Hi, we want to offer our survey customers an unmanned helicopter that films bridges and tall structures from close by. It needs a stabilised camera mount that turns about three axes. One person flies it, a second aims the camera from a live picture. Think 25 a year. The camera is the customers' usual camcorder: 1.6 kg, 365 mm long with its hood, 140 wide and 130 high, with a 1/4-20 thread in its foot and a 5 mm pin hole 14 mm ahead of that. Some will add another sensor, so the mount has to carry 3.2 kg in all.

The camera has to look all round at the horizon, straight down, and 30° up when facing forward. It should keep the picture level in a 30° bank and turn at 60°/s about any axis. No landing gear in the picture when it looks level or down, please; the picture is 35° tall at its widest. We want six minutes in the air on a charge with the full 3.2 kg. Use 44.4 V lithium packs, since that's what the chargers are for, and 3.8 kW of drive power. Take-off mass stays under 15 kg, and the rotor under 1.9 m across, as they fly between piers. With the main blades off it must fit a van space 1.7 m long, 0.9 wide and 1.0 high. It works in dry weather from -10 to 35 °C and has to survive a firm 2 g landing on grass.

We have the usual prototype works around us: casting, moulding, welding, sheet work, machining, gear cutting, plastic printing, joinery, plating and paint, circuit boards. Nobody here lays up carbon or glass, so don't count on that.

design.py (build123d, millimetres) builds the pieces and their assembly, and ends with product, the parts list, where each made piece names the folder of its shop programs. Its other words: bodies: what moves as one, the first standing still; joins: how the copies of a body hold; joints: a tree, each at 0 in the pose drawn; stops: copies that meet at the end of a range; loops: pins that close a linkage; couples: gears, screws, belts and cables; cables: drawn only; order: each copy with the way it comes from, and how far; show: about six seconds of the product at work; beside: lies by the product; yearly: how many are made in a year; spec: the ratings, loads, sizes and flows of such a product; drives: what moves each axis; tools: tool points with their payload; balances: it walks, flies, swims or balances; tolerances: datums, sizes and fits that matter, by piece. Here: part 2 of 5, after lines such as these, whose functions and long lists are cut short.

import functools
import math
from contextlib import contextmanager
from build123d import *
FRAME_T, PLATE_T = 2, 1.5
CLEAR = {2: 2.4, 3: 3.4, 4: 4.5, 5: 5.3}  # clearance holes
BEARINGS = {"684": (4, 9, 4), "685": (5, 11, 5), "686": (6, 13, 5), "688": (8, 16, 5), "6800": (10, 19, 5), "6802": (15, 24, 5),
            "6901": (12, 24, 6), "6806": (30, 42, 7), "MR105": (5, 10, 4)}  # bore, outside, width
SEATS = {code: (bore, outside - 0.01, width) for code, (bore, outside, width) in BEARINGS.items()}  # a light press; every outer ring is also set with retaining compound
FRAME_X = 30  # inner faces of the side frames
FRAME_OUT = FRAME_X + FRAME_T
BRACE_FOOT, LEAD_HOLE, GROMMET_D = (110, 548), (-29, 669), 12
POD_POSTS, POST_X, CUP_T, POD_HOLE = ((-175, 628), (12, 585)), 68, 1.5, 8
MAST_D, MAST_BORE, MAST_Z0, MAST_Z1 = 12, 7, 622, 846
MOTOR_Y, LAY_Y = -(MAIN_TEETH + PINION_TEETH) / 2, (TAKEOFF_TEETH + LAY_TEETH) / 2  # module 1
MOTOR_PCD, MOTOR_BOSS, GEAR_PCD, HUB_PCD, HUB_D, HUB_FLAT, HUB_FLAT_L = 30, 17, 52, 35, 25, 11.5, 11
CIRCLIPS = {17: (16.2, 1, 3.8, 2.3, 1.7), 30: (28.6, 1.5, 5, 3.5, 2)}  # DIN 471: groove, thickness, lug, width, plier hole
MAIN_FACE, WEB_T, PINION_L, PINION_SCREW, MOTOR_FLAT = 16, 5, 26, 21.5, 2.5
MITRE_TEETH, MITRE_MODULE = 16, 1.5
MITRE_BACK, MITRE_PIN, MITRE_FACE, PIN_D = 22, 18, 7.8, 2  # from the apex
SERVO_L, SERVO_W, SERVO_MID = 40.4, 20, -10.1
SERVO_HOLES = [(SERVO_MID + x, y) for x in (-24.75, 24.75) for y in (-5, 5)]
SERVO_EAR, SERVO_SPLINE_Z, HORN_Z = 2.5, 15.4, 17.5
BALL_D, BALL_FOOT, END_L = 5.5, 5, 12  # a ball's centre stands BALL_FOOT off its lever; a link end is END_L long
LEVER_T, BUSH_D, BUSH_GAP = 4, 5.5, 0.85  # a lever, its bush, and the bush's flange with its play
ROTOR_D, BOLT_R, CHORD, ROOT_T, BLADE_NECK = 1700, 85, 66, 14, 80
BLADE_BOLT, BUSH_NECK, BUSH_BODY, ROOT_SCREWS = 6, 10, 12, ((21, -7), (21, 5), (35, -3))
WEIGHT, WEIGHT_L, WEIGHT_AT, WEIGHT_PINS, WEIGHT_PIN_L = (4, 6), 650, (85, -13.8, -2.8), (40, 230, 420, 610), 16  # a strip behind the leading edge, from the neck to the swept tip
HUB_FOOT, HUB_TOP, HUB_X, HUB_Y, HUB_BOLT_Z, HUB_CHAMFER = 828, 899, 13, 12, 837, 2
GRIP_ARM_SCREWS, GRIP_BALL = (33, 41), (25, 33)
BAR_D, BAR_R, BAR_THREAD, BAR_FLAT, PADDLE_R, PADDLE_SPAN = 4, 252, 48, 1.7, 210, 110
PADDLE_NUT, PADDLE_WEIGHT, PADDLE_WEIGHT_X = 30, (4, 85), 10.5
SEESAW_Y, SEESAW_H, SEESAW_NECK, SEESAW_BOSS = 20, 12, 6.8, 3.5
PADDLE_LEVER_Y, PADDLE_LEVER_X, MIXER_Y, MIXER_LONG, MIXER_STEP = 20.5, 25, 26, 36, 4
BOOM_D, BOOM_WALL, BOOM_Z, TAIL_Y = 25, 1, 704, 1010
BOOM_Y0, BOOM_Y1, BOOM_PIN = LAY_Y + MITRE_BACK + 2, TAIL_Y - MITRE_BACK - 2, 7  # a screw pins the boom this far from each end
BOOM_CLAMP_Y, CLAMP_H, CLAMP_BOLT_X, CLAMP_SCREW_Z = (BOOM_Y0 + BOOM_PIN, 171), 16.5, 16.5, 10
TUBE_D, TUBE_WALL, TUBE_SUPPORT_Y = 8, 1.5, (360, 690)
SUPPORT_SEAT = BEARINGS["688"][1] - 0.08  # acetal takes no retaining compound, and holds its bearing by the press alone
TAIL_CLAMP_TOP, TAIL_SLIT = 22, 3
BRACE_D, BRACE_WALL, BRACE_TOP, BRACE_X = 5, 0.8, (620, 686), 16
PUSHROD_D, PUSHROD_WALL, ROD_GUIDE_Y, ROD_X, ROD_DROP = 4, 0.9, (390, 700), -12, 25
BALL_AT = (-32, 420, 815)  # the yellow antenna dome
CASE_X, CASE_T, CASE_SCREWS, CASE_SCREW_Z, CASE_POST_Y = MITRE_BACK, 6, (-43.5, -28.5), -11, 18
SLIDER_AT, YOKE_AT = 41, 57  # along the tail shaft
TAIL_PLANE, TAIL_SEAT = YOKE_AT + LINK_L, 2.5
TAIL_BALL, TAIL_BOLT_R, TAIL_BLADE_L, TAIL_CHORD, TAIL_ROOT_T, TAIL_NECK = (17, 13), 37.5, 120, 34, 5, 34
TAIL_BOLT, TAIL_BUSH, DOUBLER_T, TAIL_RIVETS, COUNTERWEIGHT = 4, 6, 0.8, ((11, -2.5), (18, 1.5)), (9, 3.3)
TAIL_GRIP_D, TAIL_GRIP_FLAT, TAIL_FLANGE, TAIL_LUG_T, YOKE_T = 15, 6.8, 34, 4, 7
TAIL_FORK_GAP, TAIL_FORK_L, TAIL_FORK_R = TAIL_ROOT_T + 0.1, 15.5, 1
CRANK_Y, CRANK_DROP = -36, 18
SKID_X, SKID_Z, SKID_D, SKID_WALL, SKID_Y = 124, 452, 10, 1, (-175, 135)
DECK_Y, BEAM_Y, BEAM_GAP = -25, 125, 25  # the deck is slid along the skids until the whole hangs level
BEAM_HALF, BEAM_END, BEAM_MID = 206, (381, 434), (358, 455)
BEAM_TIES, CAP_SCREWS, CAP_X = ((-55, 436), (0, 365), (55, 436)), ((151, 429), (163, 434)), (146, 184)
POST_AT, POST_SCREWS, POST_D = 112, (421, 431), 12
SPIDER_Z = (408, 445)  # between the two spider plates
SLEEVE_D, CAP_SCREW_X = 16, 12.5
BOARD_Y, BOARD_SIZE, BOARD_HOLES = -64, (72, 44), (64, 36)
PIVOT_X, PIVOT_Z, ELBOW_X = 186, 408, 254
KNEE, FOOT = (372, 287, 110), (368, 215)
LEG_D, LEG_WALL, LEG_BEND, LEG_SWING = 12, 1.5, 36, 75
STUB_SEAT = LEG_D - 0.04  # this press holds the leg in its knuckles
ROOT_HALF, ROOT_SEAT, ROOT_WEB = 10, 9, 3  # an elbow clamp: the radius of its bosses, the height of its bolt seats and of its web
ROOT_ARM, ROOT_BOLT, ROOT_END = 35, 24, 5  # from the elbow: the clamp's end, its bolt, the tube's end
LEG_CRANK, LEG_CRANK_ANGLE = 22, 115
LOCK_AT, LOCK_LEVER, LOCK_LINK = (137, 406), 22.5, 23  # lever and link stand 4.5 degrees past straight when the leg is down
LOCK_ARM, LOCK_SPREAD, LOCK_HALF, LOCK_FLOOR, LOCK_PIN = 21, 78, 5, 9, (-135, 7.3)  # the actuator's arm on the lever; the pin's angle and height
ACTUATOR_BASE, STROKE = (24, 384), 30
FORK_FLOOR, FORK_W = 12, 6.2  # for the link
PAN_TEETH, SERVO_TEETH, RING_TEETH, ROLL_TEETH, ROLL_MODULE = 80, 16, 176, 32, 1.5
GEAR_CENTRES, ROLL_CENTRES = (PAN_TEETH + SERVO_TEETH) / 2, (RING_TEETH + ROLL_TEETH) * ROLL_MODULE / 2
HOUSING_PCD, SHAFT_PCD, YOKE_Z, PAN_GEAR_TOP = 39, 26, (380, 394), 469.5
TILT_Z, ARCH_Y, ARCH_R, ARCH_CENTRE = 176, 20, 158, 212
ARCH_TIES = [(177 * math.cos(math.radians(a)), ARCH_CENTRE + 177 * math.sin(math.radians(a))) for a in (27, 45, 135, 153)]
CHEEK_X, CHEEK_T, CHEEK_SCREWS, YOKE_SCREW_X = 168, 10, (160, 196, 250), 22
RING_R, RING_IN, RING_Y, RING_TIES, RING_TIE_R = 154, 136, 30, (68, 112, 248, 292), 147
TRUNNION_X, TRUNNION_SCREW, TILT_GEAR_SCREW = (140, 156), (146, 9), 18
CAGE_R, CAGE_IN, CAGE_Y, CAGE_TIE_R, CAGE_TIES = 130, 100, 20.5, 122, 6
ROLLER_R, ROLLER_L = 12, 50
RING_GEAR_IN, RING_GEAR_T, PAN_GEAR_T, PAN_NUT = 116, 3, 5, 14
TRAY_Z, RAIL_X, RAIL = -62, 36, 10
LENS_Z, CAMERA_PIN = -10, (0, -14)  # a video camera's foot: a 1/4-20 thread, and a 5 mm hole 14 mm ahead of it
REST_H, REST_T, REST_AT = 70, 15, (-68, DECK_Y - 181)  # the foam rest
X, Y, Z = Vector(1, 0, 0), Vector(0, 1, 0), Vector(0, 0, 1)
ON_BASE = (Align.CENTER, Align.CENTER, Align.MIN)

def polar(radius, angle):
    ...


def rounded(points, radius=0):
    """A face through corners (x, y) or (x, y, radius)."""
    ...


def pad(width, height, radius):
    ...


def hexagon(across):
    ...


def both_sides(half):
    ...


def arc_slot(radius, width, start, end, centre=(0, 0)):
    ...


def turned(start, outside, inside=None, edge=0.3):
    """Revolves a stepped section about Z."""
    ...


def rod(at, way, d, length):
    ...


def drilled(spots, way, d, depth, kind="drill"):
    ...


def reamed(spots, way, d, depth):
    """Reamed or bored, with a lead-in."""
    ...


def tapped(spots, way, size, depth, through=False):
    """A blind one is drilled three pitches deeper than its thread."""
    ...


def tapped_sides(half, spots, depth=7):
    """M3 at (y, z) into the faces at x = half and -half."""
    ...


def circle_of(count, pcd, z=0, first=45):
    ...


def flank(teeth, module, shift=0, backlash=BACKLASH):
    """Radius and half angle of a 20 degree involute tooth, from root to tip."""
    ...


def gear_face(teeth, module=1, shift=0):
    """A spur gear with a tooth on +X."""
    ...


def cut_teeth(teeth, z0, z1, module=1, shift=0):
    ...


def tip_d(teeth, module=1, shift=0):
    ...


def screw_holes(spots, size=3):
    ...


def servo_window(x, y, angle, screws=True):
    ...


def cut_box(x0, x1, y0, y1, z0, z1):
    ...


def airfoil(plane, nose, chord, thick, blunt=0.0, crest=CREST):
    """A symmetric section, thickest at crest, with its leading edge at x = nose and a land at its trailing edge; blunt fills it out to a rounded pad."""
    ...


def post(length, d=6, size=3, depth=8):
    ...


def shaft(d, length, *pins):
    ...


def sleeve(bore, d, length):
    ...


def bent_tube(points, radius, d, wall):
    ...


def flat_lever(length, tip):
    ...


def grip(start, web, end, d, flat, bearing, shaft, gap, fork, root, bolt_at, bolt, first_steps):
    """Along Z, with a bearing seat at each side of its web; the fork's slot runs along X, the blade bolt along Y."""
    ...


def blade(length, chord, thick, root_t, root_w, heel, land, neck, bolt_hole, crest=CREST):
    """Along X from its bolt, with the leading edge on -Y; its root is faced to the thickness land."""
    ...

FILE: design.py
def make_blade_weight():
    """Pinned, and glued in with epoxy that fills its groove flush; it brings the blade's centre of mass ahead of its quarter chord, so that it does not flutter."""
    with BuildPart() as strip:
        Box(*WEIGHT, WEIGHT_L, align=ON_BASE)
        drilled([(0, WEIGHT[1] / 2, z) for z in WEIGHT_PINS], -Y, PIN_D + 0.1, WEIGHT[1])
    return strip.part


def make_root_plate():
    """One is glued and bolted on each face of a blade's root, and takes its 3.5 kN from the wood to the bush."""
    with BuildPart() as plate:
        with BuildSketch():
            add(rounded([(-12, -9), (-6, -13), (12, -13), (42, -12), (42, 6), (12, 13), (-6, 13), (-12, 9)], 3))
            Circle(BUSH_NECK / 2 + 0.05, mode=Mode.SUBTRACT)
            with Locations(*ROOT_SCREWS):
                Circle(1.55, mode=Mode.SUBTRACT)
        extrude(amount=PLATE_T)
    return plate.part


def make_blade_bush():
    """The root plates seat on its shoulders, so that the grip does not squeeze the wood."""
    with BuildPart() as bush:
        turned(0, [(BUSH_NECK, PLATE_T), (BUSH_BODY, ROOT_T - PLATE_T), (BUSH_NECK, ROOT_T)], [(BLADE_BOLT + 0.05, ROOT_T)], edge=0.15)
    return bush.part


def seesaw_plan():
    boss, half = HUB_X - LEVER_T - 0.1, SEESAW_H / 2
    return rounded(both_sides([(half, -SEESAW_Y), (half, -7, 3.5), (boss, -3), (boss, 3), (half, 7, 3.5), (half, SEESAW_Y)]))


def make_seesaw():
    boss, half = HUB_X - LEVER_T - 0.1, SEESAW_H / 2
    with BuildPart() as seesaw:
        extrude(seesaw_plan(), half, both=True)
        for k in (1, -1):
            for side in (1, -1):
                cut_box(*sorted((k * SEESAW_NECK, k * 10)), -8, 8, *sorted((side * SEESAW_BOSS, side * half)))
        drilled([(0, SEESAW_Y, 0)], -Y, 6.5, 2 * SEESAW_Y)
        for way in (Y, -Y):
            reamed([way * SEESAW_Y], -way, *SEATS["684"][1:])
        for way in (X, -X):
            tapped([way * boss], -way, 3, 6, through=True)
    return seesaw.part


LEVER_SCREW_Y = (PADDLE_LEVER_Y + MIXER_Y - BUSH_GAP) / 2


def make_stabiliser_bar():
    with BuildPart() as bar:
        Cylinder(BAR_D / 2, 2 * BAR_R)
        for k in (1, -1):  # a flat for each paddle lever's screw
            cut_box(*sorted((k * BAR_FLAT, k * BAR_D)), -BAR_D, BAR_D, k * LEVER_SCREW_Y - 2, k * LEVER_SCREW_Y + 2)
    return bar.part


def make_paddle_lever():
    """Reaches round the hub, so that its ball lies on the seesaw's axis."""
    y0, y1 = PADDLE_LEVER_Y, MIXER_Y - BUSH_GAP
    with BuildPart() as lever:
        extrude(rounded([(8, y0), (8, y1), (-PADDLE_LEVER_X, y1, 8), (-PADDLE_LEVER_X, -3.5), (-PADDLE_LEVER_X + 6, -3.5), (-PADDLE_LEVER_X + 6, y0, 3.5)]), 3.5, both=True)
        reamed([(0, y1, 0)], -Y, BAR_D + 0.02, y1 - y0)
        tapped([(8, LEVER_SCREW_Y, 0)], -X, 3, 6.7, through=True)
        tapped([(-PADDLE_LEVER_X, 0, 0)], X, 2, 6, through=True)
    return lever.part


def make_mixer():
    with BuildPart() as lever:
        flat_lever(MIXER_LONG, 3)
        tapped([(-x, 0, 0) for x in (MIXER_LONG, GRIP_BALL[0])], Z, 2, LEVER_T, through=True)
    return lever.part


def make_bar_collar():
    with BuildPart() as collar:
        turned(0, [(11, 6)], [(BAR_D + 0.02, 6)])
        tapped([(5.5, 0, 3)], -X, 3, 4.2, through=True)
    return collar.part


def make_paddle():
    """Along Z from its inner end, with the leading edge on +X. A nose weight and a hollow tail balance it on the bar."""
    rows = [(0, 15, 44, 9), (14, 17, 56, 9), (PADDLE_SPAN - 18, 17, 56, 8.5), (PADDLE_SPAN, 9, 42, 4)]
    hollow = lambda z, back: (Plane.XY.offset(z) * rounded([(-6, -2.8, 1), (-6, 2.8, 1), (-back, 0.9, 0.6), (-back, -0.9, 0.6)])).outer_wire()
    with BuildPart() as paddle:
        add(Solid.make_loft([airfoil(Plane.XY.offset(z), nose, chord, thick) for z, nose, chord, thick in rows], ruled=True))
        add(Solid.make_loft([hollow(-1, 18), hollow(14, 26), hollow(PADDLE_SPAN - 20, 26)], ruled=True), mode=Mode.SUBTRACT)
        drilled([(0, 0, 0)], Z, BAR_D + 0.2, BAR_R - PADDLE_R + 3)
        drilled([(PADDLE_WEIGHT_X, 0, 0)], Z, PADDLE_WEIGHT[0] + 0.2, PADDLE_WEIGHT[1] + 2)
        cut_box(-3.6, 3.6, -5, 5, PADDLE_NUT, PADDLE_NUT + 3.5)  # the paddle pulls against a nut in this slot
    return paddle.part


def make_paddle_weight():
    with BuildPart() as weight:
        Cylinder(PADDLE_WEIGHT[0] / 2, PADDLE_WEIGHT[1], align=ON_BASE)
    return weight.part


# ---------------------------------------------------------------- boom and tail

def plain_tube(d, wall, length):
    with BuildPart() as tube:
        with BuildSketch():
            Circle(d / 2)
            Circle(d / 2 - wall, mode=Mode.SUBTRACT)
        extrude(amount=length)
    return tube.part


def make_boom():
    length = BOOM_Y1 - BOOM_Y0
    with BuildPart() as boom:
        add(plain_tube(BOOM_D, BOOM_WALL, length))
        drilled([(0, BOOM_D / 2, z) for z in (BOOM_PIN, length - BOOM_PIN)], -Y, 3.1, 2 * BOOM_WALL)
    return boom.part


def make_drive_tube():
    length, pin = TAIL_Y - LAY_Y - 2 * MITRE_FACE, MITRE_PIN - MITRE_FACE
    with BuildPart() as tube:
        add(plain_tube(TUBE_D, TUBE_WALL, length))
        drilled([(0, TUBE_D / 2, z) for z in (pin, length - pin)], -Y, PIN_D, TUBE_D)
    return tube.part


def make_boom_plug():
    with BuildPart() as plug:
        turned(0, [(BOOM_D - 0.2, 2), (BOOM_D - 2 * BOOM_WALL - 0.15, 14)], [SEATS["688"][1:], (13, 14)])
        tapped([(0, BOOM_D / 2 - BOOM_WALL, 2 + BOOM_PIN)], -Y, 3, 5.5, through=True)
    return plug.part


def make_tube_support():
    """Carries a bearing in the boom, on an O-ring 18 x 2.5."""
    with BuildPart() as support:
        turned(0, [(22, 5.5), (18.6, 8.9), (22, 11)], [(SUPPORT_SEAT, BEARINGS["688"][2]), (13, 11)], edge=0.2)
    return support.part


def make_boom_clamp():
    """One half; two of them, one turned over, close on the boom."""
    with BuildPart() as clamp:
        with BuildSketch():
            add(rounded(both_sides([(21, 0.5), (FRAME_X, 4, 1), (FRAME_X, CLAMP_H, 1)])))
            Circle(BOOM_D / 2, mode=Mode.SUBTRACT)
        extrude(amount=10)
        tapped_sides(FRAME_X, [(CLAMP_SCREW_Z, 5)])
        drilled([(CLAMP_BOLT_X, CLAMP_H, 5)], -Y, CLEAR[3], CLAMP_H - 0.5)
        tapped([(-CLAMP_BOLT_X, 0.5, 5)], Y, 3, 10)
        drilled([(0, CLAMP_H, 5)], -Y, 3.1, 5)
    return clamp.part


def make_tail_clamp(slit=True):
    """Z runs along the boom; the slit is on top, +Y."""
    with BuildPart() as clamp:
        with BuildSketch():
            add(rounded(both_sides([(CASE_X, -15.5, 1), (CASE_X, -6, 1), (15.5, -4, 3.5), (15.5, 7, 3), (8, 14.5, 3.5), (8, TAIL_CLAMP_TOP, 1)])))
        extrude(amount=24)
        drilled([(0, 0, 24)], -Z, BOOM_D, 24)
        if slit:
            cut_box(-TAIL_SLIT / 2, TAIL_SLIT / 2, 0, TAIL_CLAMP_TOP, 0, 24)
        tapped_sides(CASE_X, [(CASE_SCREW_Z, -MITRE_BACK - 2 - y) for y in CASE_SCREWS], 7.5)
        drilled([(0, -15.5, BOOM_PIN)], Y, 3.1, 4)
        drilled([(8, 18, 12)], -X, CLEAR[3], 6.5)
        tapped([(-8, 18, 12)], X, 3, 6.5, through=True)
    return clamp.part


def tail_plate(side):
    """X runs aft from the shaft; the bearing seat opens to the inside of the case."""
    with BuildPart() as plate:
        extrude(rounded([(-48, side * -15.5, 2), (-21, side * -15.5, 10), (CASE_POST_Y + 5, side * -6, 4), (CASE_POST_Y + 5, side * 6, 4), (-4, side * 12, 12), (-27, side * -6, 6), (-48, side * -6, 2)]), CASE_T)
        drilled([(0, 0, CASE_T)], -Z, 10.5, CASE_T)
        reamed([(0, 0, CASE_T)], -Z, *SEATS["686"][1:])
        drilled([(CASE_POST_Y, 0, CASE_T), *((y, side * CASE_SCREW_Z, CASE_T) for y in CASE_SCREWS)], -Z, CLEAR[3], CASE_T)
    return plate.part


def make_rotor_side_plate():
    return tail_plate(1)


def make_fin_side_plate():
    return tail_plate(-1)


def make_tail_post():
    return post(2 * CASE_X, depth=10)


TAIL_SHAFT_START = CASE_X + BEARINGS["686"][2]


def make_tail_shaft():
    hub = TAIL_SHAFT_START + TAIL_PLANE
    with BuildPart() as bar:
        add(shaft(6, hub + 7, TAIL_SHAFT_START + MITRE_PIN))
        for k in (1, -1):  # the hub's two screws are sunk in these seats
            cut_box(*sorted((k * TAIL_SEAT, k * 4)), -3, 3, hub - 2, hub + 2)
    return bar.part


def make_tail_spacer():
    return sleeve(6.1, 8, CASE_X + MITRE_FACE)


def make_vertical_fin():
    with BuildPart() as fin:
        with BuildSketch():
            add(rounded([(-53, -14, 10), (18, -177, 4), (36, -177, 4), (26, -10, 30), (52, 100, 4), (26, 100, 4)]))
            add(rounded([(-24, -28), (16, -28), (22, -140)], 3), mode=Mode.SUBTRACT)
            add(rounded([(-10, 22), (22, 22), (34, 84)], 3), mode=Mode.SUBTRACT)
            screw_holes([(CASE_POST_Y, 0), *((y, CASE_SCREW_Z) for y in CASE_SCREWS)])
        extrude(amount=PLATE_T)
    return fin.part


FIN_SCREWS = (-5, 5)


def make_horizontal_fin():
    with BuildPart() as fin:
        with BuildSketch():
            add(rounded([(0, -26, 12), (70, 22, 4), (70, 40, 4), (0, 20, 30), (-70, 40, 4), (-70, 22, 4)]))
            for k in (1, -1):
                add(rounded([(k * 14, -7), (k * 60, 27), (k * 14, 15)], 2), mode=Mode.SUBTRACT)
            screw_holes([(x, 0) for x in FIN_SCREWS])
        extrude(amount=PLATE_T)
    return fin.part


def boom_ring(width):
    extrude(Plane.XZ * Face(Wire.make_circle(BOOM_D / 2 + 3)), width / 2, both=True)


def boom_bore(width, play):
    add(rod((0, -width / 2, 0), Y, BOOM_D + play, width), mode=Mode.SUBTRACT)


def make_brace_clamp():
    drop = BRACE_TOP[1] - BOOM_Z
    with BuildPart() as clamp:
        boom_ring(12)
        with Locations((0, 0, drop + 1.5)):
            Box(2 * BRACE_X, 12, 11)
        with Locations((0, 0, 16)):
            Box(18, 12, 12)
        boom_bore(12, 0.05)
        cut_box(-1, 1, -6, 6, drop - 5, 0)
        drilled([(BRACE_X, 0, drop)], -X, CLEAR[3], 2 * BRACE_X)
        drilled([(x, 0, 22) for x in FIN_SCREWS], -Z, 2.3, 9)
    return clamp.part


def make_rod_guide():
    with BuildPart() as guide:
        boom_ring(8)
        with BuildSketch(Plane.XZ):
            with Locations((ROD_X, -ROD_DROP)):
                Circle(6)
            Circle(8)
            make_hull()
        extrude(amount=2, both=True)
        boom_bore(8, 0.2)
        drilled([(ROD_X, -2, -ROD_DROP - 0.4)], Y, PUSHROD_D + 2.5, 4)
    return guide.part


DOME = Vector(BALL_AT[0], 0, BALL_AT[2] - BOOM_Z)


def make_antenna_stalk():
    with BuildPart() as stalk:
        boom_ring(14)
        add(Solid.make_cone(5.5, 3, DOME.length - 12, Plane(Vector(), z_dir=DOME)))
        boom_bore(14, 0.2)
    return stalk.part


BRACE = Vector(BRACE_X - FRAME_OUT, BRACE_TOP[0] - BRACE_FOOT[0], BRACE_TOP[1] - BRACE_FOOT[1])
BRACE_SKEW, BRACE_EYE = math.degrees(math.asin(BRACE.X / BRACE.length)), 6
BRACE_FLAT, BRACE_SOCKET, BRACE_MOUTH = 18, 20, 36  # from the eye: the end of the face that lies on the frame, the socket's floor, its mouth


def make_brace_end():
    """Its eye's axis is Z; the tube leaves along X, a little skew."""
    way = Vector(math.cos(math.radians(BRACE_SKEW)), 0, math.sin(math.radians(BRACE_SKEW)))
    with BuildPart() as end:
        extrude(Pos(4, 0) * pad(17, 9, 4.5), BRACE_EYE / 2, both=True)
        add(rod(way * 8, way, 9, BRACE_MOUTH - 8))
        cut_box(-5, BRACE_FLAT, -5, 5, -6, -BRACE_EYE / 2)
        drilled([way * BRACE_MOUTH], -way, BRACE_D + 0.15, BRACE_MOUTH - BRACE_SOCKET)
        drilled([(0, 0, BRACE_EYE / 2)], -Z, CLEAR[3], BRACE_EYE)
    return end.part


def make_brace():
    return plain_tube(BRACE_D, BRACE_WALL, round(BRACE.length - 2 * BRACE_SOCKET - 0.2, 1))


def make_tail_hub():
    with BuildPart() as hub:
        turned(-24.5, [(5, -8), (6.5, -7), (14, 7), (6.5, 8), (5, 24.5)], edge=0.2)
        for way in (Z, -Z):
            tapped([way * 24.5], -way, 3, 8)
        reamed([(7, 0, 0)], -X, 6.02, 14)
        for way in (Y, -Y):
            tapped([way * 7], -way, 4, 4.9, through=True)
    return hub.part


def make_tail_grip():
    """Along Z; the pitch lug is on +X."""
    lug = TAIL_BALL[0] - BALL_FOOT
    with BuildPart() as body:
        grip(8, 16, TAIL_BOLT_R + 6.5, TAIL_GRIP_D, TAIL_GRIP_FLAT, SEATS["MR105"], 5, TAIL_FORK_GAP, TAIL_FORK_L, TAIL_FORK_R, TAIL_BOLT_R, TAIL_BOLT, [(TAIL_FLANGE, lug)])
        with BuildSketch(Plane.XY.offset(8)):  # the flange is cut back to one lug
            Circle(18)
            add(rounded([(-7.7, -7.7, 7.6), (2, -7.7, 7.6), (TAIL_BALL[1] + 3, -2.8, 2.4), (TAIL_BALL[1] + 3, 2.8, 2.4), (2, 7.7, 7.6), (-7.7, 7.7, 7.6)]), mode=Mode.SUBTRACT)
        extrude(amount=TAIL_LUG_T, mode=Mode.SUBTRACT)
        tapped([(TAIL_BALL[1], 0, 8)], Z, 2, TAIL_LUG_T, through=True)
    return body.part


def make_tail_blade():
    land = TAIL_ROOT_T - 2 * DOUBLER_T
    with BuildPart() as body:
        blade(TAIL_BLADE_L, TAIL_CHORD, 3.6, TAIL_ROOT_T, 15, 7.5, land, TAIL_NECK, TAIL_BUSH + 0.1)
        drilled([(*p, land / 2) for p in TAIL_RIVETS], -Z, 2.1, land)
    return body.part


def make_tail_doubler():
    """One is glued and riveted on each face of a tail blade's root, and takes its 340 N from the wood to the bush."""
    with BuildPart() as plate:
        with BuildSketch():
            add(rounded([(-7.5, -4.5), (-4, -7), (22, -7), (22, 7), (-4, 7), (-7.5, 4.5)], 2))
            Circle(TAIL_BUSH / 2 + 0.05, mode=Mode.SUBTRACT)
            with Locations(*TAIL_RIVETS):
                Circle(1.05, mode=Mode.SUBTRACT)
        extrude(amount=DOUBLER_T)
    return plate.part


def make_tail_bush():
    return sleeve(TAIL_BOLT + 0.05, TAIL_BUSH, TAIL_ROOT_T)


def make_counterweight():
    """A pair of them on the blade's bolt cancels most of the moment that turns a spinning blade flat."""
    return sleeve(TAIL_BOLT + 0.1, *COUNTERWEIGHT)


def make_pitch_sleeve():
    with BuildPart() as body:
        turned(SLIDER_AT - 3.5, [(10.5, SLIDER_AT - 2.5), (8, YOKE_AT + 3.5)], [(6.04, YOKE_AT + 3.5)], edge=0.15)
    return body.part


def make_pitch_ring():
    """Its lug points along +Y, down to the bellcrank."""
    with BuildPart() as ring:
        with BuildSketch(Plane.XY.offset(-2.5)):
            Circle(10)
            with Locations((0, CRANK_DROP - BALL_FOOT - 2)):
                Rectangle(5, 4)
            make_hull()
        extrude(amount=6)
        drilled([(0, 0, -2.5)], Z, 13.5, 6)
        reamed([(0, 0, -2.5)], Z, *SEATS["688"][1:])
        tapped([(0, CRANK_DROP - BALL_FOOT, 0)], -Y, 2, 5.2, through=True)
    return ring.part


def make_pitch_yoke():
    x, y = TAIL_BALL[0] - LEVER_T / 2 - BUSH_GAP, TAIL_BALL[1]
    half = [(x, y - 3.5), (x, y + 3.5), (x - 9, y + 3.5, 3), (-7.5, 3, 6)]
    with BuildPart() as yoke:
        extrude(rounded(half + [(-p[0], -p[1], *p[2:]) for p in half]), YOKE_T / 2, both=True)
        add(rod((0, 0, 0), -Z, 10.5, YOKE_AT - SLIDER_AT - 2.5))
        reamed([(0, 0, YOKE_T / 2)], -Z, 7.96, YOKE_AT - SLIDER_AT - 2.5 + YOKE_T / 2)
        for k in (1, -1):
            tapped([(k * x, k * y, 0)], -k * X, 3, 5.5)
    return yoke.part


def make_bellcrank():
    reach = SLIDER_AT + ROD_X
    with BuildPart() as crank:
        extrude(rounded([(-4.5, -4.5, 4.4), (reach + 3.5, -3, 2.9), (reach + 3.5, 3, 2.9), (3, 4, 6), (2.5, -CRANK_Y - END_L), (-2.5, -CRANK_Y - END_L), (-4.5, 2)]), LEVER_T)
        reamed([(0, 0, LEVER_T)], -Z, BUSH_D, LEVER_T)
        tapped([(0, -CRANK_Y - END_L, LEVER_T / 2)], -Y, 2, 7)
        tapped([(reach, 0, LEVER_T)], -Z, 2, LEVER_T, through=True)
    return crank.part


def make_crank_bracket():
    """Its origin is the bellcrank's pivot, on its underside."""
    back, screw_z = SLIDER_AT - CASE_X - CASE_T, CRANK_DROP - LEVER_T / 2 - BUSH_GAP + CASE_SCREW_Z
    with BuildPart() as bracket:
        extrude(rounded([(back, -12), (back, 12), (back - 4, 12), (back - 4, 3.4), (-3.5, 3.4, 3), (-3.5, -3.4, 3), (back - 4, -3.4), (back - 4, -12)]), 8)
        tapped([(0, 0, 8)], -Z, 3, 8, through=True)
        drilled([(back, y - CRANK_Y, screw_z) for y in CASE_SCREWS], -X, CLEAR[3], 4)
    return bracket.part


# ---------------------------------------------------------------- carrier: deck and legs

def make_beam_plate():
    """Drawn flat: Y is the height."""
    with BuildPart() as plate:
        with BuildSketch():
            add(rounded([(0, BEAM_MID[0], 60), (BEAM_HALF, BEAM_END[0]), (BEAM_HALF, BEAM_END[1]), (0, BEAM_MID[1], 60), (-BEAM_HALF, BEAM_END[1]), (-BEAM_HALF, BEAM_END[0])], 3))
            for k in (1, -1):
                add(rounded([(k * 166, 408, 1.5), (k * 146, 403), (k * 146, 412)], 1.5), mode=Mode.SUBTRACT)
                with Locations((k * LOCK_AT[0], LOCK_AT[1])):
                    Circle(5, mode=Mode.SUBTRACT)
                add(rounded([(k * 200, 385.5), (k * 200, 390.5), (k * 162, 389), (k * 162, 383)], 2), mode=Mode.SUBTRACT)
                for x, z, length in ((122, 403, 19), (108, 402, 24), (94, 403, 32), (80, 404, 38), (66, 404, 42), (52, 402, 44), (38, 406, 36)):
                    with Locations((k * x, z)):
                        SlotOverall(length, 6.5, rotation=90 + k * 32, mode=Mode.SUBTRACT)
                screw_holes([(k * POST_AT, z) for z in POST_SCREWS] + [(k * x, z) for x, z in CAP_SCREWS])
                screw_holes([(k * PIVOT_X, PIVOT_Z), (k * ACTUATOR_BASE[0], ACTUATOR_BASE[1])], 4)
            with Locations((0, 402)):
                SlotOverall(24, 8, mode=Mode.SUBTRACT)
            screw_holes(BEAM_TIES)
        extrude(amount=PLATE_T)
    return plate.part


POST_Y = BEAM_Y - BEAM_GAP / 2 - PLATE_T - POST_D / 2
BOARD_SPOTS = [(i * BOARD_HOLES[0] / 2, BOARD_Y + k * BOARD_HOLES[1] / 2) for i in (1, -1) for k in (1, -1)]


def make_spider_plate():
    """Its apron lies ahead below, under the board, and aft on top, under servo, pack and receiver."""
    end = POST_Y + POST_D / 2 - 0.5
    with BuildPart() as plate:
        with BuildSketch():
            add(rounded(both_sides([(80, -92, 8), (102, -end), (122, -end), (122, -96), (36, -14, 10), (36, 14, 10), (122, 96), (122, end), (102, end), (14, 27, 12)]), 3))
            for k in (1, -1):
                for along in (1, -1):
                    with Locations((k * 74, along * 67)):
                        SlotOverall(80, 8, rotation=k * along * 43.6, mode=Mode.SUBTRACT)
            Circle(10.5, mode=Mode.SUBTRACT)
            servo_window(0, -GEAR_CENTRES, 90)
            screw_holes([*((i * POST_AT, k * POST_Y) for i in (1, -1) for k in (1, -1)), *circle_of(4, HOUSING_PCD), *BOARD_SPOTS])
        extrude(amount=FRAME_T)
    return plate.part


def make_corner_post():
    high = SPIDER_Z[1] - SPIDER_Z[0]
    with BuildPart() as block:
        extrude(pad(10, high, 1), POST_D)
        tapped([(0, z - sum(SPIDER_Z) / 2, POST_D) for z in POST_SCREWS], -Z, 3, POST_D, through=True)
        for way in (Y, -Y):
            tapped([way * high / 2 + Z * POST_D / 2], -way, 3, 7)
    return block.part


def make_saddle():
    """The skid's axis is Z; the beam's middle lies toward -X."""
    with BuildPart() as saddle:
        with BuildSketch():
            add(rounded([(17, -0.5), (-17, -0.5), (-17, -36, 2), (-7, -36, 2), (17, -14, 3)]))
            Circle(SLEEVE_D / 2, mode=Mode.SUBTRACT)
        extrude(amount=BEAM_GAP / 2, both=True)
        drilled([(POST_AT - SKID_X, z - SKID_Z, BEAM_GAP / 2) for z in POST_SCREWS], -Z, CLEAR[3], BEAM_GAP)
        tapped([(k * CAP_SCREW_X, -0.5, 0) for k in (1, -1)], -Y, 3, 8.5)
    return saddle.part


def make_saddle_cap():
    with BuildPart() as cap:
        with BuildSketch():
            add(rounded(both_sides([(17, 0.5), (17, 8.5, 1), (8, 8.5, 3.5), (4, 11.5, 3)])))
            Circle(SLEEVE_D / 2, mode=Mode.SUBTRACT)
        extrude(amount=8, both=True)
        drilled([(k * CAP_SCREW_X, 8.5, 0) for k in (1, -1)], -Y, CLEAR[3], 8)
    return cap.part


CRANK_PIN = polar(LEG_CRANK, LEG_CRANK_ANGLE)
KNUCKLE_W = BEAM_GAP - 2.2
LOCK_LINE = Vector(PIVOT_X, PIVOT_Z) + Vector(CRANK_PIN) - Vector(LOCK_AT)
LOCK_ANGLE = math.degrees(math.atan2(LOCK_LINE.Y, LOCK_LINE.X) + math.acos((LOCK_LEVER ** 2 + LOCK_LINE.length ** 2 - LOCK_LINK ** 2) / (2 * LOCK_LEVER * LOCK_LINE.length)))
LOCK_ARMS = ((LOCK_LEVER, 0), (LOCK_ARM, -LOCK_SPREAD))  # to the link and to the actuator


def make_leg_knuckle():
    """Turns about Z; the leg's stub leaves along X, the crank stands above."""
    with BuildPart() as knuckle:
        with BuildSketch() as plan:
            with BuildSketch(mode=Mode.PRIVATE) as crank:
                Circle(10)
                with Locations(CRANK_PIN):
                    Circle(5)
                make_hull()
            add(crank.sketch)
            with Locations((10, 0)):
                Rectangle(20, 20)
            fillet(plan.vertices().sort_by_distance((5, 10))[0], 4.5)
        extrude(amount=KNUCKLE_W / 2, both=True)
        with Locations(Rot(0, 0, LEG_CRANK_ANGLE) * Pos(FORK_FLOOR + 15, 0, 0)):
            Box(30, 24, FORK_W, mode=Mode.SUBTRACT)
        reamed([(0, 0, KNUCKLE_W / 2)], -Z, 10, KNUCKLE_W)
        reamed([(*CRANK_PIN, KNUCKLE_W / 2)], -Z, 3.98, KNUCKLE_W)
        reamed([(20, 0, 0)], -X, STUB_SEAT, 14)
    return knuckle.part


def make_leg_pivot():
    return post(BEAM_GAP, 8, 4, 8)


def make_lock_lever():
    """With the link it makes a knee brace. The ground's push on the leg presses it against the beam cap, and the actuator carries nothing."""
    way = Vector(*polar(1, LOCK_PIN[0]))
    with BuildPart() as lever:
        with BuildSketch() as plan:
            for length, angle in LOCK_ARMS:
                with Locations(Rot(0, 0, angle) * Pos(length / 2, 0)):
                    SlotCenterToCenter(length, 2 * LOCK_HALF)
            fillet(plan.vertices().sort_by_distance(polar(8, -LOCK_SPREAD / 2))[0], 3.5)
            Circle(8)
            fillet([plan.vertices().sort_by_distance(polar(8, angle))[0] for angle in (39, -LOCK_SPREAD - 39)], 3.5)
        extrude(amount=KNUCKLE_W / 2, both=True)
        for _, angle in LOCK_ARMS:
            with Locations(Rot(0, 0, angle) * Pos(LOCK_FLOOR + 15, 0, 0)):
                Box(30, 24, FORK_W, mode=Mode.SUBTRACT)
        reamed([(0, 0, KNUCKLE_W / 2)], -Z, TUBE_D + 0.03, KNUCKLE_W)
        reamed([(*polar(*arm), KNUCKLE_W / 2) for arm in LOCK_ARMS], -Z, 3.98, KNUCKLE_W)
        drilled([way * 8 + Z * LOCK_PIN[1]], -way, PIN_D, 17.5)
    return lever.part


def make_lock_link():
    with BuildPart() as link:
        with BuildSketch():
            with Locations((LOCK_LINK / 2, 0)):
                SlotCenterToCenter(LOCK_LINK, 9.5)
        extrude(amount=FORK_W / 2 - 0.1, both=True)
        reamed([(x, 0, FORK_W / 2 - 0.1) for x in (0, LOCK_LINK)], -Z, 4.04, FORK_W - 0.2)
    return link.part


LOCK_SHAFT_HALF = BEAM_Y + BEAM_GAP / 2 + 3


def make_lock_shaft():
    """Joins a leg's two lock levers, so that one actuator works both."""
    with BuildPart() as tube:
        add(plain_tube(TUBE_D, TUBE_WALL, 2 * LOCK_SHAFT_HALF))
        drilled([(TUBE_D / 2, 0, LOCK_SHAFT_HALF + k * BEAM_Y + LOCK_PIN[1]) for k in (1, -1)], -X, PIN_D, TUBE_D)
    return tube.part


def make_beam_cap():
    """Drawn flat about the lock lever's axis; its slanted underside is that lever's stop."""
    (x0, x1), under = CAP_X, PIVOT_Z + CRANK_PIN[1] + 5.7
    top = lambda x: BEAM_MID[1] + (BEAM_END[1] - BEAM_MID[1]) * x / BEAM_HALF
    flank, slope = Vector(LOCK_AT) + Vector(*polar(LOCK_HALF, LOCK_ANGLE + 90)), math.tan(math.radians(LOCK_ANGLE))
    outline = rounded([(x0, flank.Y + (x0 - flank.X) * slope, 1), (flank.X + (under - flank.Y) / slope, under, 8), (x1, under), (x1, top(x1), 1), (x0, top(x0), 1)])
    with BuildPart() as cap:
        extrude(Pos(-Vector(LOCK_AT)) * outline, BEAM_GAP / 2, both=True)
        for way in (Z, -Z):
            tapped([Vector(p) - Vector(LOCK_AT) + way * BEAM_GAP / 2 for p in CAP_SCREWS], -way, 3, 8)
    return cap.part


STRUT = Vector(KNEE[0] - ELBOW_X, KNEE[1] - BEAM_Y, KNEE[2] - PIVOT_Z).normalized()
ELBOW = math.degrees(math.acos(-STRUT.X))  # between stub and strut


def make_leg_stub():
    length = ELBOW_X - ROOT_END - PIVOT_X - 6.5
    with BuildPart() as stub:
        turned(0, [(LEG_D, length)])
        drilled([(LEG_D / 2, 0, length + ROOT_END - ROOT_BOLT)], -X, 3.2, LEG_D)
    return stub.part


ROOT_BOLTS = [polar(ROOT_BOLT, k * ELBOW / 2) for k in (1, -1)]

def make_root_clamp():
    """One half of an elbow, symmetric about X, with its open side down: a boss round each tube, and a web between them."""
    arm, gap = Vector(*polar(1, ELBOW / 2)), 0.4
    tip = arm * ROOT_ARM - Vector(-arm.Y, arm.X) * (ROOT_HALF - 2)
    with BuildPart() as clamp:
        add(rod(arm * -ROOT_HALF, arm, 2 * ROOT_HALF, ROOT_ARM + ROOT_HALF))
        extrude(rounded([(0, 0), (tip.X, 0), (tip.X, tip.Y)]), ROOT_WEB)
        split(bisect_by=Plane.XZ, keep=Keep.BOTTOM)
        mirror(about=Plane.XZ)
        split(bisect_by=Plane.XY.offset(gap))
        cut_box(-2 * ROOT_HALF, -ROOT_HALF - 0.8, -ROOT_HALF, ROOT_HALF, 0, ROOT_HALF)
        for way in (arm, Vector(arm.X, -arm.Y)):
            add(rod(way * (ROOT_END - 0.5), way, LEG_D + 0.05, ROOT_ARM), mode=Mode.SUBTRACT)
        drilled([(0, 0, ROOT_HALF + 1)], -Z, 6, ROOT_HALF + 1)
        drilled([(*p, ROOT_HALF + 1) for p in ROOT_BOLTS], -Z, 8.5, ROOT_HALF + 1 - ROOT_SEAT, "counterbore")
        drilled([(*p, ROOT_SEAT) for p in ROOT_BOLTS], -Z, CLEAR[3], ROOT_SEAT)
    return clamp.part


def leg_path():
    """Strut, knee, skid, knee, strut of the right leg, about the deck's middle."""
    slope = Vector(KNEE) - Vector(*FOOT, LEG_D / 2)
    half = [Vector(ELBOW_X, BEAM_Y, PIVOT_Z) + STRUT * ROOT_END, Vector(KNEE), Vector(KNEE) - slope]
    return [Vector(p.X, -p.Y, p.Z) for p in half] + half[::-1]


def make_leg():
    with BuildPart() as leg:
        add(bent_tube(leg_path(), LEG_BEND, LEG_D, LEG_WALL))
        for k in (1, -1):
            strut = Vector(STRUT.X, k * STRUT.Y, STRUT.Z)
            across = X.cross(strut).normalized()
            drilled([Vector(ELBOW_X, k * BEAM_Y, PIVOT_Z) + strut * ROOT_BOLT - across * LEG_D / 2], across, 3.2, LEG_D)
    return leg.part


def make_carrier_board():
    with BuildPart() as board:
        with BuildSketch():
            RectangleRounded(*BOARD_SIZE, 2)
            with GridLocations(*BOARD_HOLES, 2, 2):
                Circle(1.6, mode=Mode.SUBTRACT)
        extrude(amount=1.6)
    return board.part


# ---------------------------------------------------------------- gimbal

def make_pan_housing():
    high, (_, seat, width) = SPIDER_Z[1] - SPIDER_Z[0], SEATS["6802"]
    with BuildPart() as housing:
        turned(0, [(46, 6), (32, high - 6), (46, high)], [(seat, width), (21, high - width), (seat, high)])
        tapped(circle_of(4, HOUSING_PCD, high), -Z, 3, 6, through=True)
        tapped(circle_of(4, HOUSING_PCD, 0), Z, 3, 6, through=True)
    return housing.part


PAN_THREAD = (PAN_GEAR_TOP - 1, PAN_GEAR_TOP + 9)  # M14 x 1


def make_pan_shaft():
    with BuildPart() as body:
        turned(YOKE_Z[0] - 3, [(34, YOKE_Z[0]), (17.5, SPIDER_Z[0]), (15, PAN_THREAD[0] - 2.5), (12.6, PAN_THREAD[0]), (PAN_NUT, PAN_THREAD[1])], [(10, PAN_THREAD[1])])
        drilled(circle_of(4, SHAFT_PCD, YOKE_Z[0] - 3), Z, CLEAR[3], 3)
    return body.part


def make_pan_gear():
    high = PAN_GEAR_TOP - SPIDER_Z[1]
    with BuildPart() as gear:
        turned(0, [(17.5, 3), (25, high - PAN_GEAR_T), (tip_d(PAN_TEETH), high)], [(15.03, high)], edge=0)
        drilled(circle_of(6, 56, high, 0), -Z, 16, PAN_GEAR_T)  # a key reaches the servo's screws through these
        for way in (X, -Y):
            tapped([way * 12.5 + Z * 11], -way, 4, 5.5, through=True)
        cut_teeth(PAN_TEETH, high - PAN_GEAR_T, high)
    return gear.part


def make_yoke_block():
    high = YOKE_Z[1] - YOKE_Z[0]
    with BuildPart() as block:
        extrude(pad(2 * ARCH_Y, 2 * YOKE_SCREW_X + 10, 2), high)
        reamed([(0, 0, high)], -Z, 17.53, high)
        tapped(circle_of(4, SHAFT_PCD, high), -Z, 3, high, through=True)
        tapped_sides(ARCH_Y, [(k * YOKE_SCREW_X, high / 2) for k in (1, -1)])
    return block.part


ARCH_SCREWS = [(k * (CHEEK_X + CHEEK_T / 2), z) for k in (1, -1) for z in CHEEK_SCREWS] + [(k * YOKE_SCREW_X, sum(YOKE_Z) / 2) for k in (1, -1)] + ARCH_TIES


def make_arch_plate():
    """Drawn flat: Y is the height. Its shoulders pass under the beams."""
    with BuildPart() as plate:
        with BuildSketch():
            add(rounded(both_sides([(184, 136, 4), (190, 186, 20), (211, 220, 8), (200, 244, 10), (200, 270, 70), (142, 354, 10), (106, 354, 6), (58, 396, 10)])))
            with Locations((0, ARCH_CENTRE)):
                Circle(ARCH_R, mode=Mode.SUBTRACT)
            add(rounded(both_sides([(CHEEK_X - 2, 130), (CHEEK_X - 2, 226, 3), (150, 238)])), mode=Mode.SUBTRACT)
            for k in (1, -1):
                add(rounded([(k * 186, 212), (k * 202, 218), (k * 188, 242)], 2), mode=Mode.SUBTRACT)
                for radius, width, spans in ((166, 7, ((17, 25), (30, 40), (45, 55), (60, 72))), (185, 8, ((17, 23), (31, 41)))):
                    for a, b in spans:
                        add(arc_slot(radius, width, *sorted((90 + k * (a - 90), 90 + k * (b - 90))), (0, ARCH_CENTRE)), mode=Mode.SUBTRACT)
            screw_holes(ARCH_SCREWS)
        extrude(amount=PLATE_T)
    return plate.part


def make_tilt_cheek():
    """The tilt axis is Z, with the bearing seat on the inner face, on top; Y is the height."""
    with BuildPart() as cheek:
        with BuildSketch():
            with Locations((0, 34)):
                RectangleRounded(2 * ARCH_Y, 112, 2)
            with Locations(Location((0, GEAR_CENTRES), -90) * Pos(SERVO_MID, 0)):
                RectangleRounded(SERVO_L + 1.4, SERVO_W + 1.4, 2.1, mode=Mode.SUBTRACT)
        extrude(amount=CHEEK_T)
        drilled([(0, 0, CHEEK_T)], -Z, 13.5, CHEEK_T)
        reamed([(0, 0, CHEEK_T)], -Z, *SEATS["688"][1:])
        drilled([(0, 20, CHEEK_T)], -Z, 12, CHEEK_T)
        tapped([(y, GEAR_CENTRES - x, CHEEK_T) for x, y in SERVO_HOLES], -Z, 3, CHEEK_T, through=True)
        tapped_sides(ARCH_Y, [(z - TILT_Z, CHEEK_T / 2) for z in CHEEK_SCREWS], 6)
    return cheek.part


ROLLERS = (45, 135, 225, 315)
RING_SCREWS = ([polar(CAGE_R + ROLLER_R, a) for a in ROLLERS] + [polar(RING_TIE_R, a) for a in RING_TIES]
               + [(i * TRUNNION_SCREW[0], k * TRUNNION_SCREW[1]) for i in (1, -1) for k in (1, -1)])


def make_outer_ring():
    """The rollers' screws have play in their holes, by which the rollers are set against the inner rings."""
    with BuildPart() as ring:
        with BuildSketch():
            Circle(RING_R)
            add(rounded([(-54, 140), (-40, ROLL_CENTRES + 15, 6), (20, ROLL_CENTRES + 15, 6), (34, 140)]))
            Circle(RING_IN, mode=Mode.SUBTRACT)
            spans = [(9, 22), (27, 40), (50, 63)]
            for a, b in [s for a, b in spans for s in ((a, b), (180 - b, 180 - a), (180 + a, 180 + b), (360 - b, 360 - a))] + [(253, 267), (273, 287)]:
                add(arc_slot((RING_R + RING_IN) / 2, 8, a, b), mode=Mode.SUBTRACT)
            servo_window(0, ROLL_CENTRES, 0)
            screw_holes(RING_SCREWS)
        extrude(amount=PLATE_T)
    return ring.part


def make_trunnion_block():
    """The tilt axis is Z; X runs between the outer rings."""
    thick = TRUNNION_X[1] - TRUNNION_X[0]
    with BuildPart() as block:
        extrude(rounded([(i * x, k * y, r) for i, k, row in ((1, 1, 1), (-1, 1, -1), (-1, -1, 1), (1, -1, -1)) for x, y, r in [(RING_Y, 13, 1), (18, 13, 3), (10, 8, 6)][::row]]), thick)
        reamed([(0, 0, thick)], -Z, 7.98, thick)
        tapped([(k * TILT_GEAR_SCREW, 0, thick) for k in (1, -1)], -Z, 3, thick, through=True)
        tapped_sides(RING_Y, [(k * TRUNNION_SCREW[1], TRUNNION_SCREW[0] - TRUNNION_X[0]) for k in (1, -1)], 7.5)
    return block.part


def make_tilt_stub():
    with BuildPart() as stub:
        turned(TRUNNION_X[0] + 1, [(8, TRUNNION_X[1]), (10.5, CHEEK_X), (8, CHEEK_X + 6)])
    return stub.part


def gear_blank(teeth, module, thick, bore):
    turned(0, [(tip_d(teeth, module), thick)], [(bore, thick)], edge=0)


def make_tilt_gear():
    with BuildPart() as gear:
        gear_blank(PAN_TEETH, 1, 6, 10.55)
        drilled(circle_of(2, 2 * TILT_GEAR_SCREW, 6, 0), -Z, 3.2, 6)
        drilled([(*polar(25, a), 6) for a in (45, 90, 135, 225, 270, 315)], -Z, 14, 6)
        cut_teeth(PAN_TEETH, 0, 6)
    return gear.part


HORN_PCD = 15


def make_roll_pinion():
    with BuildPart() as gear:
        gear_blank(ROLL_TEETH, ROLL_MODULE, 8, 7)
        drilled(circle_of(4, HORN_PCD, 8), -Z, 3.2, 8)
        cut_teeth(ROLL_TEETH, 0, 8, ROLL_MODULE)
    return gear.part


CAGE_SCREWS = circle_of(CAGE_TIES, 2 * CAGE_TIE_R, first=0)


def make_ring_gear():
    """Of the same alloy as the rings, so that its mesh keeps its backlash in heat and frost."""
    with BuildPart() as gear:
        with BuildSketch():
            add(gear_face(RING_TEETH, ROLL_MODULE))
            Circle(RING_GEAR_IN, mode=Mode.SUBTRACT)
        extrude(amount=RING_GEAR_T)
        drilled([(x, y, RING_GEAR_T) for x, y, _ in CAGE_SCREWS], -Z, 3.2, RING_GEAR_T)
    return gear.part


def make_inner_ring():
    with BuildPart() as ring:
        with BuildSketch():
            Circle(CAGE_R)
            Circle(CAGE_IN, mode=Mode.SUBTRACT)
            with Locations((0, TRAY_Z - RAIL / 2)):
                Rectangle(170, RAIL)
            with Locations((90, 0), (-90, 0)):
                Rectangle(5, 104)
            for k in range(CAGE_TIES):
                for a, b in ((5, 18), (23.5, 36.5), (42, 55)):
                    add(arc_slot(CAGE_TIE_R - 1, 7, 60 * k + a, 60 * k + b), mode=Mode.SUBTRACT)
                for a, b in ((4, 26), (34, 56)):
                    add(arc_slot(CAGE_IN + 8, 7, 60 * k + a, 60 * k + b), mode=Mode.SUBTRACT)
            screw_holes([*CAGE_SCREWS, *((k * RAIL_X, TRAY_Z - RAIL / 2) for k in (1, -1))])
        extrude(amount=PLATE_T)
    return ring.part


def make_roller():
    """Its flanges take the two inner rings between them; its waist clears the ring gear."""
    half, land, d, (_, seat, width) = ROLLER_L / 2, CAGE_Y + PLATE_T + 0.15, 2 * ROLLER_R, SEATS["685"]
    with BuildPart() as roller:
        turned(-half, [(d + 5, -land), (d, -17.5), (14, 17.5), (d, land), (d + 5, half)], [(seat, width - half), (8.5, half - width), (seat, half)])
    return roller.part


def make_roller_axle():
    return post(2 * RING_Y, 5)


def make_roller_spacer():
    return sleeve(5.1, 6.8, RING_Y - ROLLER_L / 2)


def make_tray_rail():
    with BuildPart() as rail:
        extrude(pad(2 * CAGE_Y, RAIL, 1), RAIL)
        tapped([(k * 6, 0, RAIL) for k in (1, -1)], -Z, 3, RAIL, through=True)
        tapped_sides(CAGE_Y, [(0, RAIL / 2)], 7.5)
    return rail.part


def make_camera_tray():
    with BuildPart() as plate:
        with BuildSketch():
            add(rounded(both_sides([(28, -80), (RAIL_X + 8, -20), (RAIL_X + 8, 20), (28, 80)]), 5))
            Circle(3.3, mode=Mode.SUBTRACT)  # for the 1/4-20 camera screw
            with Locations(CAMERA_PIN):
                Circle(1.55, mode=Mode.SUBTRACT)
            with Locations((0, -52)):
                RectangleRounded(32, 38, 6, mode=Mode.SUBTRACT)
            screw_holes([(i * RAIL_X, k * 6) for i in (1, -1) for k in (1, -1)])
        extrude(amount=FRAME_T)
    return plate.part


def make_camera_pin():
    """Keeps the camera from turning on its screw."""
    with BuildPart() as pin:
        turned(0, [(4.9, 5)])
        tapped([(0, 0, 0)], Z, 3, 5, through=True)
    return pin.part


def make_foam_rest():
    """A blade holder, stood on edge under the hood."""
    with BuildPart() as foam:
        with BuildSketch():
            add(rounded([(-66, 6, 8), (-46, 6, 12), (-24, 16, 20), (-4, 0, 8), (52, 0, 6), (66, 14, 6), (66, REST_H, 10), (-4, REST_H, 8), (-24, REST_H - 10, 20), (-46, REST_H - 2, 12),
                         (-66, REST_H - 2, 8), (-66, 42, 5), (-54, 38, 3), (-36, 42, 5), (-36, 28, 5), (-54, 32, 3), (-66, 28, 5)]))
            with Locations((-10, 35)):
                SlotOverall(17, 11, mode=Mode.SUBTRACT)
            with Locations((21, 38), (42, 38)):
                SlotOverall(50, 11, rotation=90, mode=Mode.SUBTRACT)
        extrude(amount=REST_T)
    return foam.part


# ---------------------------------------------------------------- bought parts

CAP_HEAD = {2: (3.8, 1.5), 3: (5.5, 2.5), 4: (7, 3), 5: (8.5, 4), 6: (10, 5)}  # diameter, key
BUTTON_HEAD = {3: (5.7, 1.65, 2), 4: (7.6, 2.2, 2.5)}  # diameter, height, key
LOCK_NUT = {3: (5.5, 2.4, 4), 4: (7, 3.2, 5), 5: (8, 4.7, 6.2)}  # across flats, thread, height
SHOULDER_HEAD = {4: (7, 3, 2), 6: (10, 4.5, 3)}  # diameter, height, key


def spun(*points):
    revolve(Plane.XZ * rounded(list(points)), Axis.Z)


def socket(key, top, depth):
    extrude(Pos(0, 0, top) * hexagon(key), -depth, mode=Mode.SUBTRACT)


def shank(d, length):
    return [(0, -length), (0.38 * d, -length), (d / 2, 0.12 * d - length), (d / 2, 0)]


def make_cap_screw(d, length):
    head, key = CAP_HEAD[d]
    with BuildPart() as screw:
        spun(*shank(d, length), (head / 2, 0), (head / 2, 0.9 * d), (head / 2 - 0.08 * d, d), (0, d))
        socket(key, d, 0.55 * d)
    return screw.part


def make_button_screw(d, length):
    head, high, key = BUTTON_HEAD[d]
    with BuildPart() as screw:
        spun(*shank(d, length), (head / 2, 0), (head / 2, 0.15 * high), (head * 0.4, 0.65 * high), (key * 0.65, high), (0, high))
        socket(key, high, 0.6 * high)
    return screw.part


def make_set_screw(d, length):
    with BuildPart() as screw:
        spun(*shank(d, length), (0, 0))
        socket(d / 2, 0, 0.39 * length)
    return screw.part


def make_tapping_screw(d, length):
    with BuildPart() as screw:
        spun(*shank(d, length), (0.97 * d, 0), (0.97 * d, 0.4 * d), (0.6 * d, 0.8 * d), (0, 0.8 * d))
    return screw.part


def make_stud(length):
    with BuildPart() as stud:
        spun(*shank(2, length), (0, 0))
    return stud.part


def make_dowel(d, length):
    with BuildPart() as pin:
        spun((0, 0), (0.4 * d, 0), (d / 2, 0.1 * d), (d / 2, length - 0.1 * d), (0.4 * d, length), (0, length))
    return pin.part


def make_hexagon(across, bore, length):
    with BuildPart() as nut:
        extrude(hexagon(across), length)
        add(rod((0, 0, 0), Z, bore, length), mode=Mode.SUBTRACT)
    return nut.part


def make_lock_nut(d):
    across, thread, high = LOCK_NUT[d]
    with BuildPart() as nut:
        add(make_hexagon(across, d, thread))
        spun((d / 2, thread), (0.47 * across, thread), (0.4 * across, high), (d / 2, high))
    return nut.part


def make_ring(bore, d, length):
    with BuildPart() as ring:
        spun((bore / 2, 0), (d / 2, 0), (d / 2, length), (bore / 2, length))
    return ring.part


def ball_track(size, play):
    """Where the balls run in the inner ring's groove, by which the two rings hold each other along the shaft."""
    bore, d, width = BEARINGS[size]
    r, deep = bore / 2 + 0.16 * (d - bore) + play, 0.09 * (d - bore)
    return [(r, width / 2 - deep), (r - deep, width / 2), (r, width / 2 + deep)]


def make_inner_race(size):
    (bore, _, width), track = BEARINGS[size], ball_track(size, 0)
    with BuildPart() as ring:
        spun((bore / 2, 0), (track[0][0], 0), *track, (track[0][0], width), (bore / 2, width))
    return ring.part


def make_outer_race(size):
    (bore, d, width), track = BEARINGS[size], ball_track(size, 0.05)
    with BuildPart() as ring:  # with its balls and shields
        r0, r1 = track[0][0], d / 2 - 0.14 * (d - bore)
        spun((r0, 0.3), (r1, 0.3), (r1, 0), (d / 2, 0), (d / 2, width), (r1, width), (r1, width - 0.3), (r0, width - 0.3), *track[::-1])
    return ring.part


def make_thrust_housing_washer(bore, d, high):
    with BuildPart() as ring:  # with its cage of balls
        spun((bore / 2 + 0.15, 0), (d / 2, 0), (d / 2, 0.3 * high), (d / 2 - 0.6, 0.3 * high), (d / 2 - 0.6, 0.7 * high - 0.03), (bore / 2 + 0.15, 0.7 * high - 0.03))
    return ring.part


def make_thrust_shaft_washer(bore, d, high):
    with BuildPart() as ring:
        spun((bore / 2, 0.7 * high), (d / 2 - 0.2, 0.7 * high), (d / 2 - 0.2, high), (bore / 2, high))
    return ring.part


def make_flanged_bush(bore, d, length, flange, thick):
    with BuildPart() as bush:
        r = bore / 2 + 0.02
        spun((r, thick - length), (d / 2 - 0.2, thick - length), (d / 2, thick - length + 0.5), (d / 2, 0), (flange / 2, 0), (flange / 2, thick), (r, thick))
    return bush.part


def make_shoulder_screw(d, shoulder, size, length):
    head, high, key = SHOULDER_HEAD[d]
    with BuildPart() as screw:
        spun(*shank(size, length), (d / 2, 0), (d / 2, shoulder), (head / 2, shoulder), (head / 2, shoulder + high - 0.3), (head / 2 - 0.3, shoulder + high), (0, shoulder + high))
        socket(key, shoulder + high, 0.6 * high)
    return screw.part


def make_thumb_screw():
    with BuildPart() as screw:
        spun(*shank(3, 12), (3, 0), (3, 5), (6, 5, 0.4), (6, 7.5, 0.4), (0, 7.5))
    return screw.part


def make_rivet(d, grip):
    with BuildPart() as rivet:
        head = [(0, 0.6 * d), (0.55 * d, 0.42 * d), (0.87 * d, 0), (d / 2, 0)]
        spun(*head, *((r, -grip - z) for r, z in head[::-1]))
    return rivet.part


def make_circlip(d):
    groove, thick, lug, wide, hole = CIRCLIPS[d]
    inner, gap, across = groove / 2, 0.14 * d, 0.07 * d + hole
    with BuildPart() as ring:
        with BuildSketch():
            with Locations((0, 0.2 * wide)):
                Circle(inner + 0.8 * wide)
            with Locations((0, -0.6 * inner)):
                Rectangle(gap + 4 * hole, inner + lug, align=(Align.CENTER, Align.MAX))
            Circle(inner + lug, mode=Mode.INTERSECT)
            Circle(inner, mode=Mode.SUBTRACT)
            Rectangle(gap, inner + 2 * lug, align=(Align.CENTER, Align.MAX), mode=Mode.SUBTRACT)
            with Locations(*[(k * across, -math.sqrt((inner + lug - hole) ** 2 - across ** 2)) for k in (1, -1)]):
                Circle(hole / 2, mode=Mode.SUBTRACT)
        extrude(amount=thick)
    return ring.part


def make_o_ring(bore, outside, cord):
    """Between a shaft and a bore, which squeeze it."""
    with BuildPart() as ring:
        thick = (outside - bore) / 2
        revolve(Plane.XZ * Pos((bore + outside) / 4, 0) * pad(thick, cord, min(thick, cord) * 0.45), Axis.Z)
    return ring.part


def make_grommet():
    """Its inner lip is tapered, to push through the frame."""
    r = GROMMET_D / 2
    with BuildPart() as ring:
        spun((4, -2.5), (r - 0.4, -2.5), (r + 1.5, 0), (r, 0), (r, FRAME_T), (r + 2, FRAME_T), (r + 2, FRAME_T + 2, 1.5), (4, FRAME_T + 2, 0.9))
    return ring.part


def make_rubber_bush():
    with BuildPart() as bush:
        spun((2.5, 0), (POD_HOLE / 2, 0), (POD_HOLE / 2, CUP_T), (6, CUP_T), (6, 2 * CUP_T + 0.2), (2.5, 2 * CUP_T + 0.2))
    return bush.part


def make_link_ball():
    with BuildPart() as ball:
        Sphere(BALL_D / 2)
        spun((0, -BALL_FOOT), (2.2, -BALL_FOOT), (2.2, -4.2), (1.5, -3.4), (1.5, 3), (0, 3))
        add(rod((0, 0, -6), Z, 2.1, 12), mode=Mode.SUBTRACT)
    return ball.part


def make_link_end():
    with BuildPart() as end:
        Cylinder(4.5, 2.6)
        add(Solid.make_cone(1.25, 2.2, 2.5, Plane((3.5, 0, 0), z_dir=X)))
        add(rod((6, 0, 0), X, 4.4, END_L - 6))
        Sphere(BALL_D / 2 + 0.02, mode=Mode.SUBTRACT)
        add(rod((5.5, 0, 0), X, 2, END_L), mode=Mode.SUBTRACT)
    return end.part


def make_swash_ball():
    with BuildPart() as ball:
        Sphere(9)
        Cylinder(10, 10, mode=Mode.INTERSECT)
        Cylinder(MAST_D / 2 + 0.03, 12, mode=Mode.SUBTRACT)  # E10, a running fit on the mast
    return ball.part


def make_swash_race():
    with BuildPart() as race:
        Cylinder(11, 7)
        Sphere(9.02, mode=Mode.SUBTRACT)
    return race.part


def make_mitre_gear(bore):
    """Its apex is the origin, its hub toward -Z, with a tooth on +X."""
    cone, s, deep = MITRE_MODULE * MITRE_TEETH / math.sqrt(2), math.sqrt(0.5), 1.25 * MITRE_MODULE
    side = [polar(r, a) for r, a in flank(2 * cone / MITRE_MODULE, MITRE_MODULE, backlash=0.12)]
    side = [(side[0][0] - 0.3, side[0][1]), *side]
    heel = [Vector(s * u, k * v, s * (u - 2 * cone)) for k, row in ((1, side), (-1, side[::-1])) for u, v in row]
    root = (s * (cone - deep), -s * (cone + deep))
    toe = MITRE_FACE / -root[1]
    tooth = Solid.make_loft([Wire.make_polygon([p * 0.995 for p in heel]), Wire.make_polygon([p * (toe + 0.01) for p in heel])], ruled=True)
    with BuildPart() as gear:
        spun((bore / 2, -MITRE_FACE), (root[0] * toe, -MITRE_FACE), root, (8, -15), (8, 1 - MITRE_BACK), (bore / 2 + 1.1, 1 - MITRE_BACK), (bore / 2 + 1.1, -MITRE_BACK), (bore / 2, -MITRE_BACK))
        with PolarLocations(0, MITRE_TEETH):
            add(tooth)
        add(rod((-9, 0, -MITRE_PIN), X, PIN_D, 18), mode=Mode.SUBTRACT)
    return gear.part


def make_motor_stator():
    with BuildPart() as stator:
        spun((3.05, -2), (MOTOR_BOSS / 2 - 0.01, -2), (MOTOR_BOSS / 2 - 0.01, 0), (26, 0), (26, 5), (10, 5), (10, 8), (22.5, 8), (22.5, 50), (3.05, 50))
        add([rod(p, Z, 4, 5) for p in circle_of(4, MOTOR_PCD)], mode=Mode.SUBTRACT)
    return stator.part


def make_motor_bell():
    with BuildPart() as bell:
        spun((0, -44), (2.6, -44), (3, -43.6), (3, 50.1), (6, 50.1), (6, 53), (23, 53), (23, 6), (28, 6), (28, 54), (25, 58), (7, 58), (7, 60), (0, 60))
        add([rod(p, Z, 11, 8) for p in circle_of(6, 32, 52)], mode=Mode.SUBTRACT)
        cut_box(-4, -MOTOR_FLAT, -3, 3, -20, -8)
    return bell.part


def make_servo_case():
    with BuildPart() as case:
        extrude(Pos(SERVO_MID, 0, -26.7) * pad(SERVO_L, SERVO_W, 1.5), 36.7)
        with BuildSketch():
            with Locations((SERVO_MID, 0)):
                RectangleRounded(54.5, SERVO_W, 1.6)
            screw_holes(SERVO_HOLES)
        extrude(amount=SERVO_EAR)
        add([rod((0, 0, 10), Z, 13, 1.6), rod((-8, 0, 10), Z, 10, 1.6)])
        add(rod((0, 0, 4), Z, 6, 8), mode=Mode.SUBTRACT)
    return case.part


def make_servo_output():
    return make_output_shaft(4.05, SERVO_SPLINE_Z)


def make_output_shaft(z0, z1):
    with BuildPart() as output:  # 25-tooth spline
        spun((0, z0), (2.95, z0), (2.95, z1), (1.5, z1), (1.5, z1 - 7), (0, z1 - 7))
    return output.part


def on_spline():
    spun((2.95, 12.1), (5.5, 12.1), (5.5, HORN_Z), (1.6, HORN_Z), (1.6, SERVO_SPLINE_Z), (2.95, SERVO_SPLINE_Z))
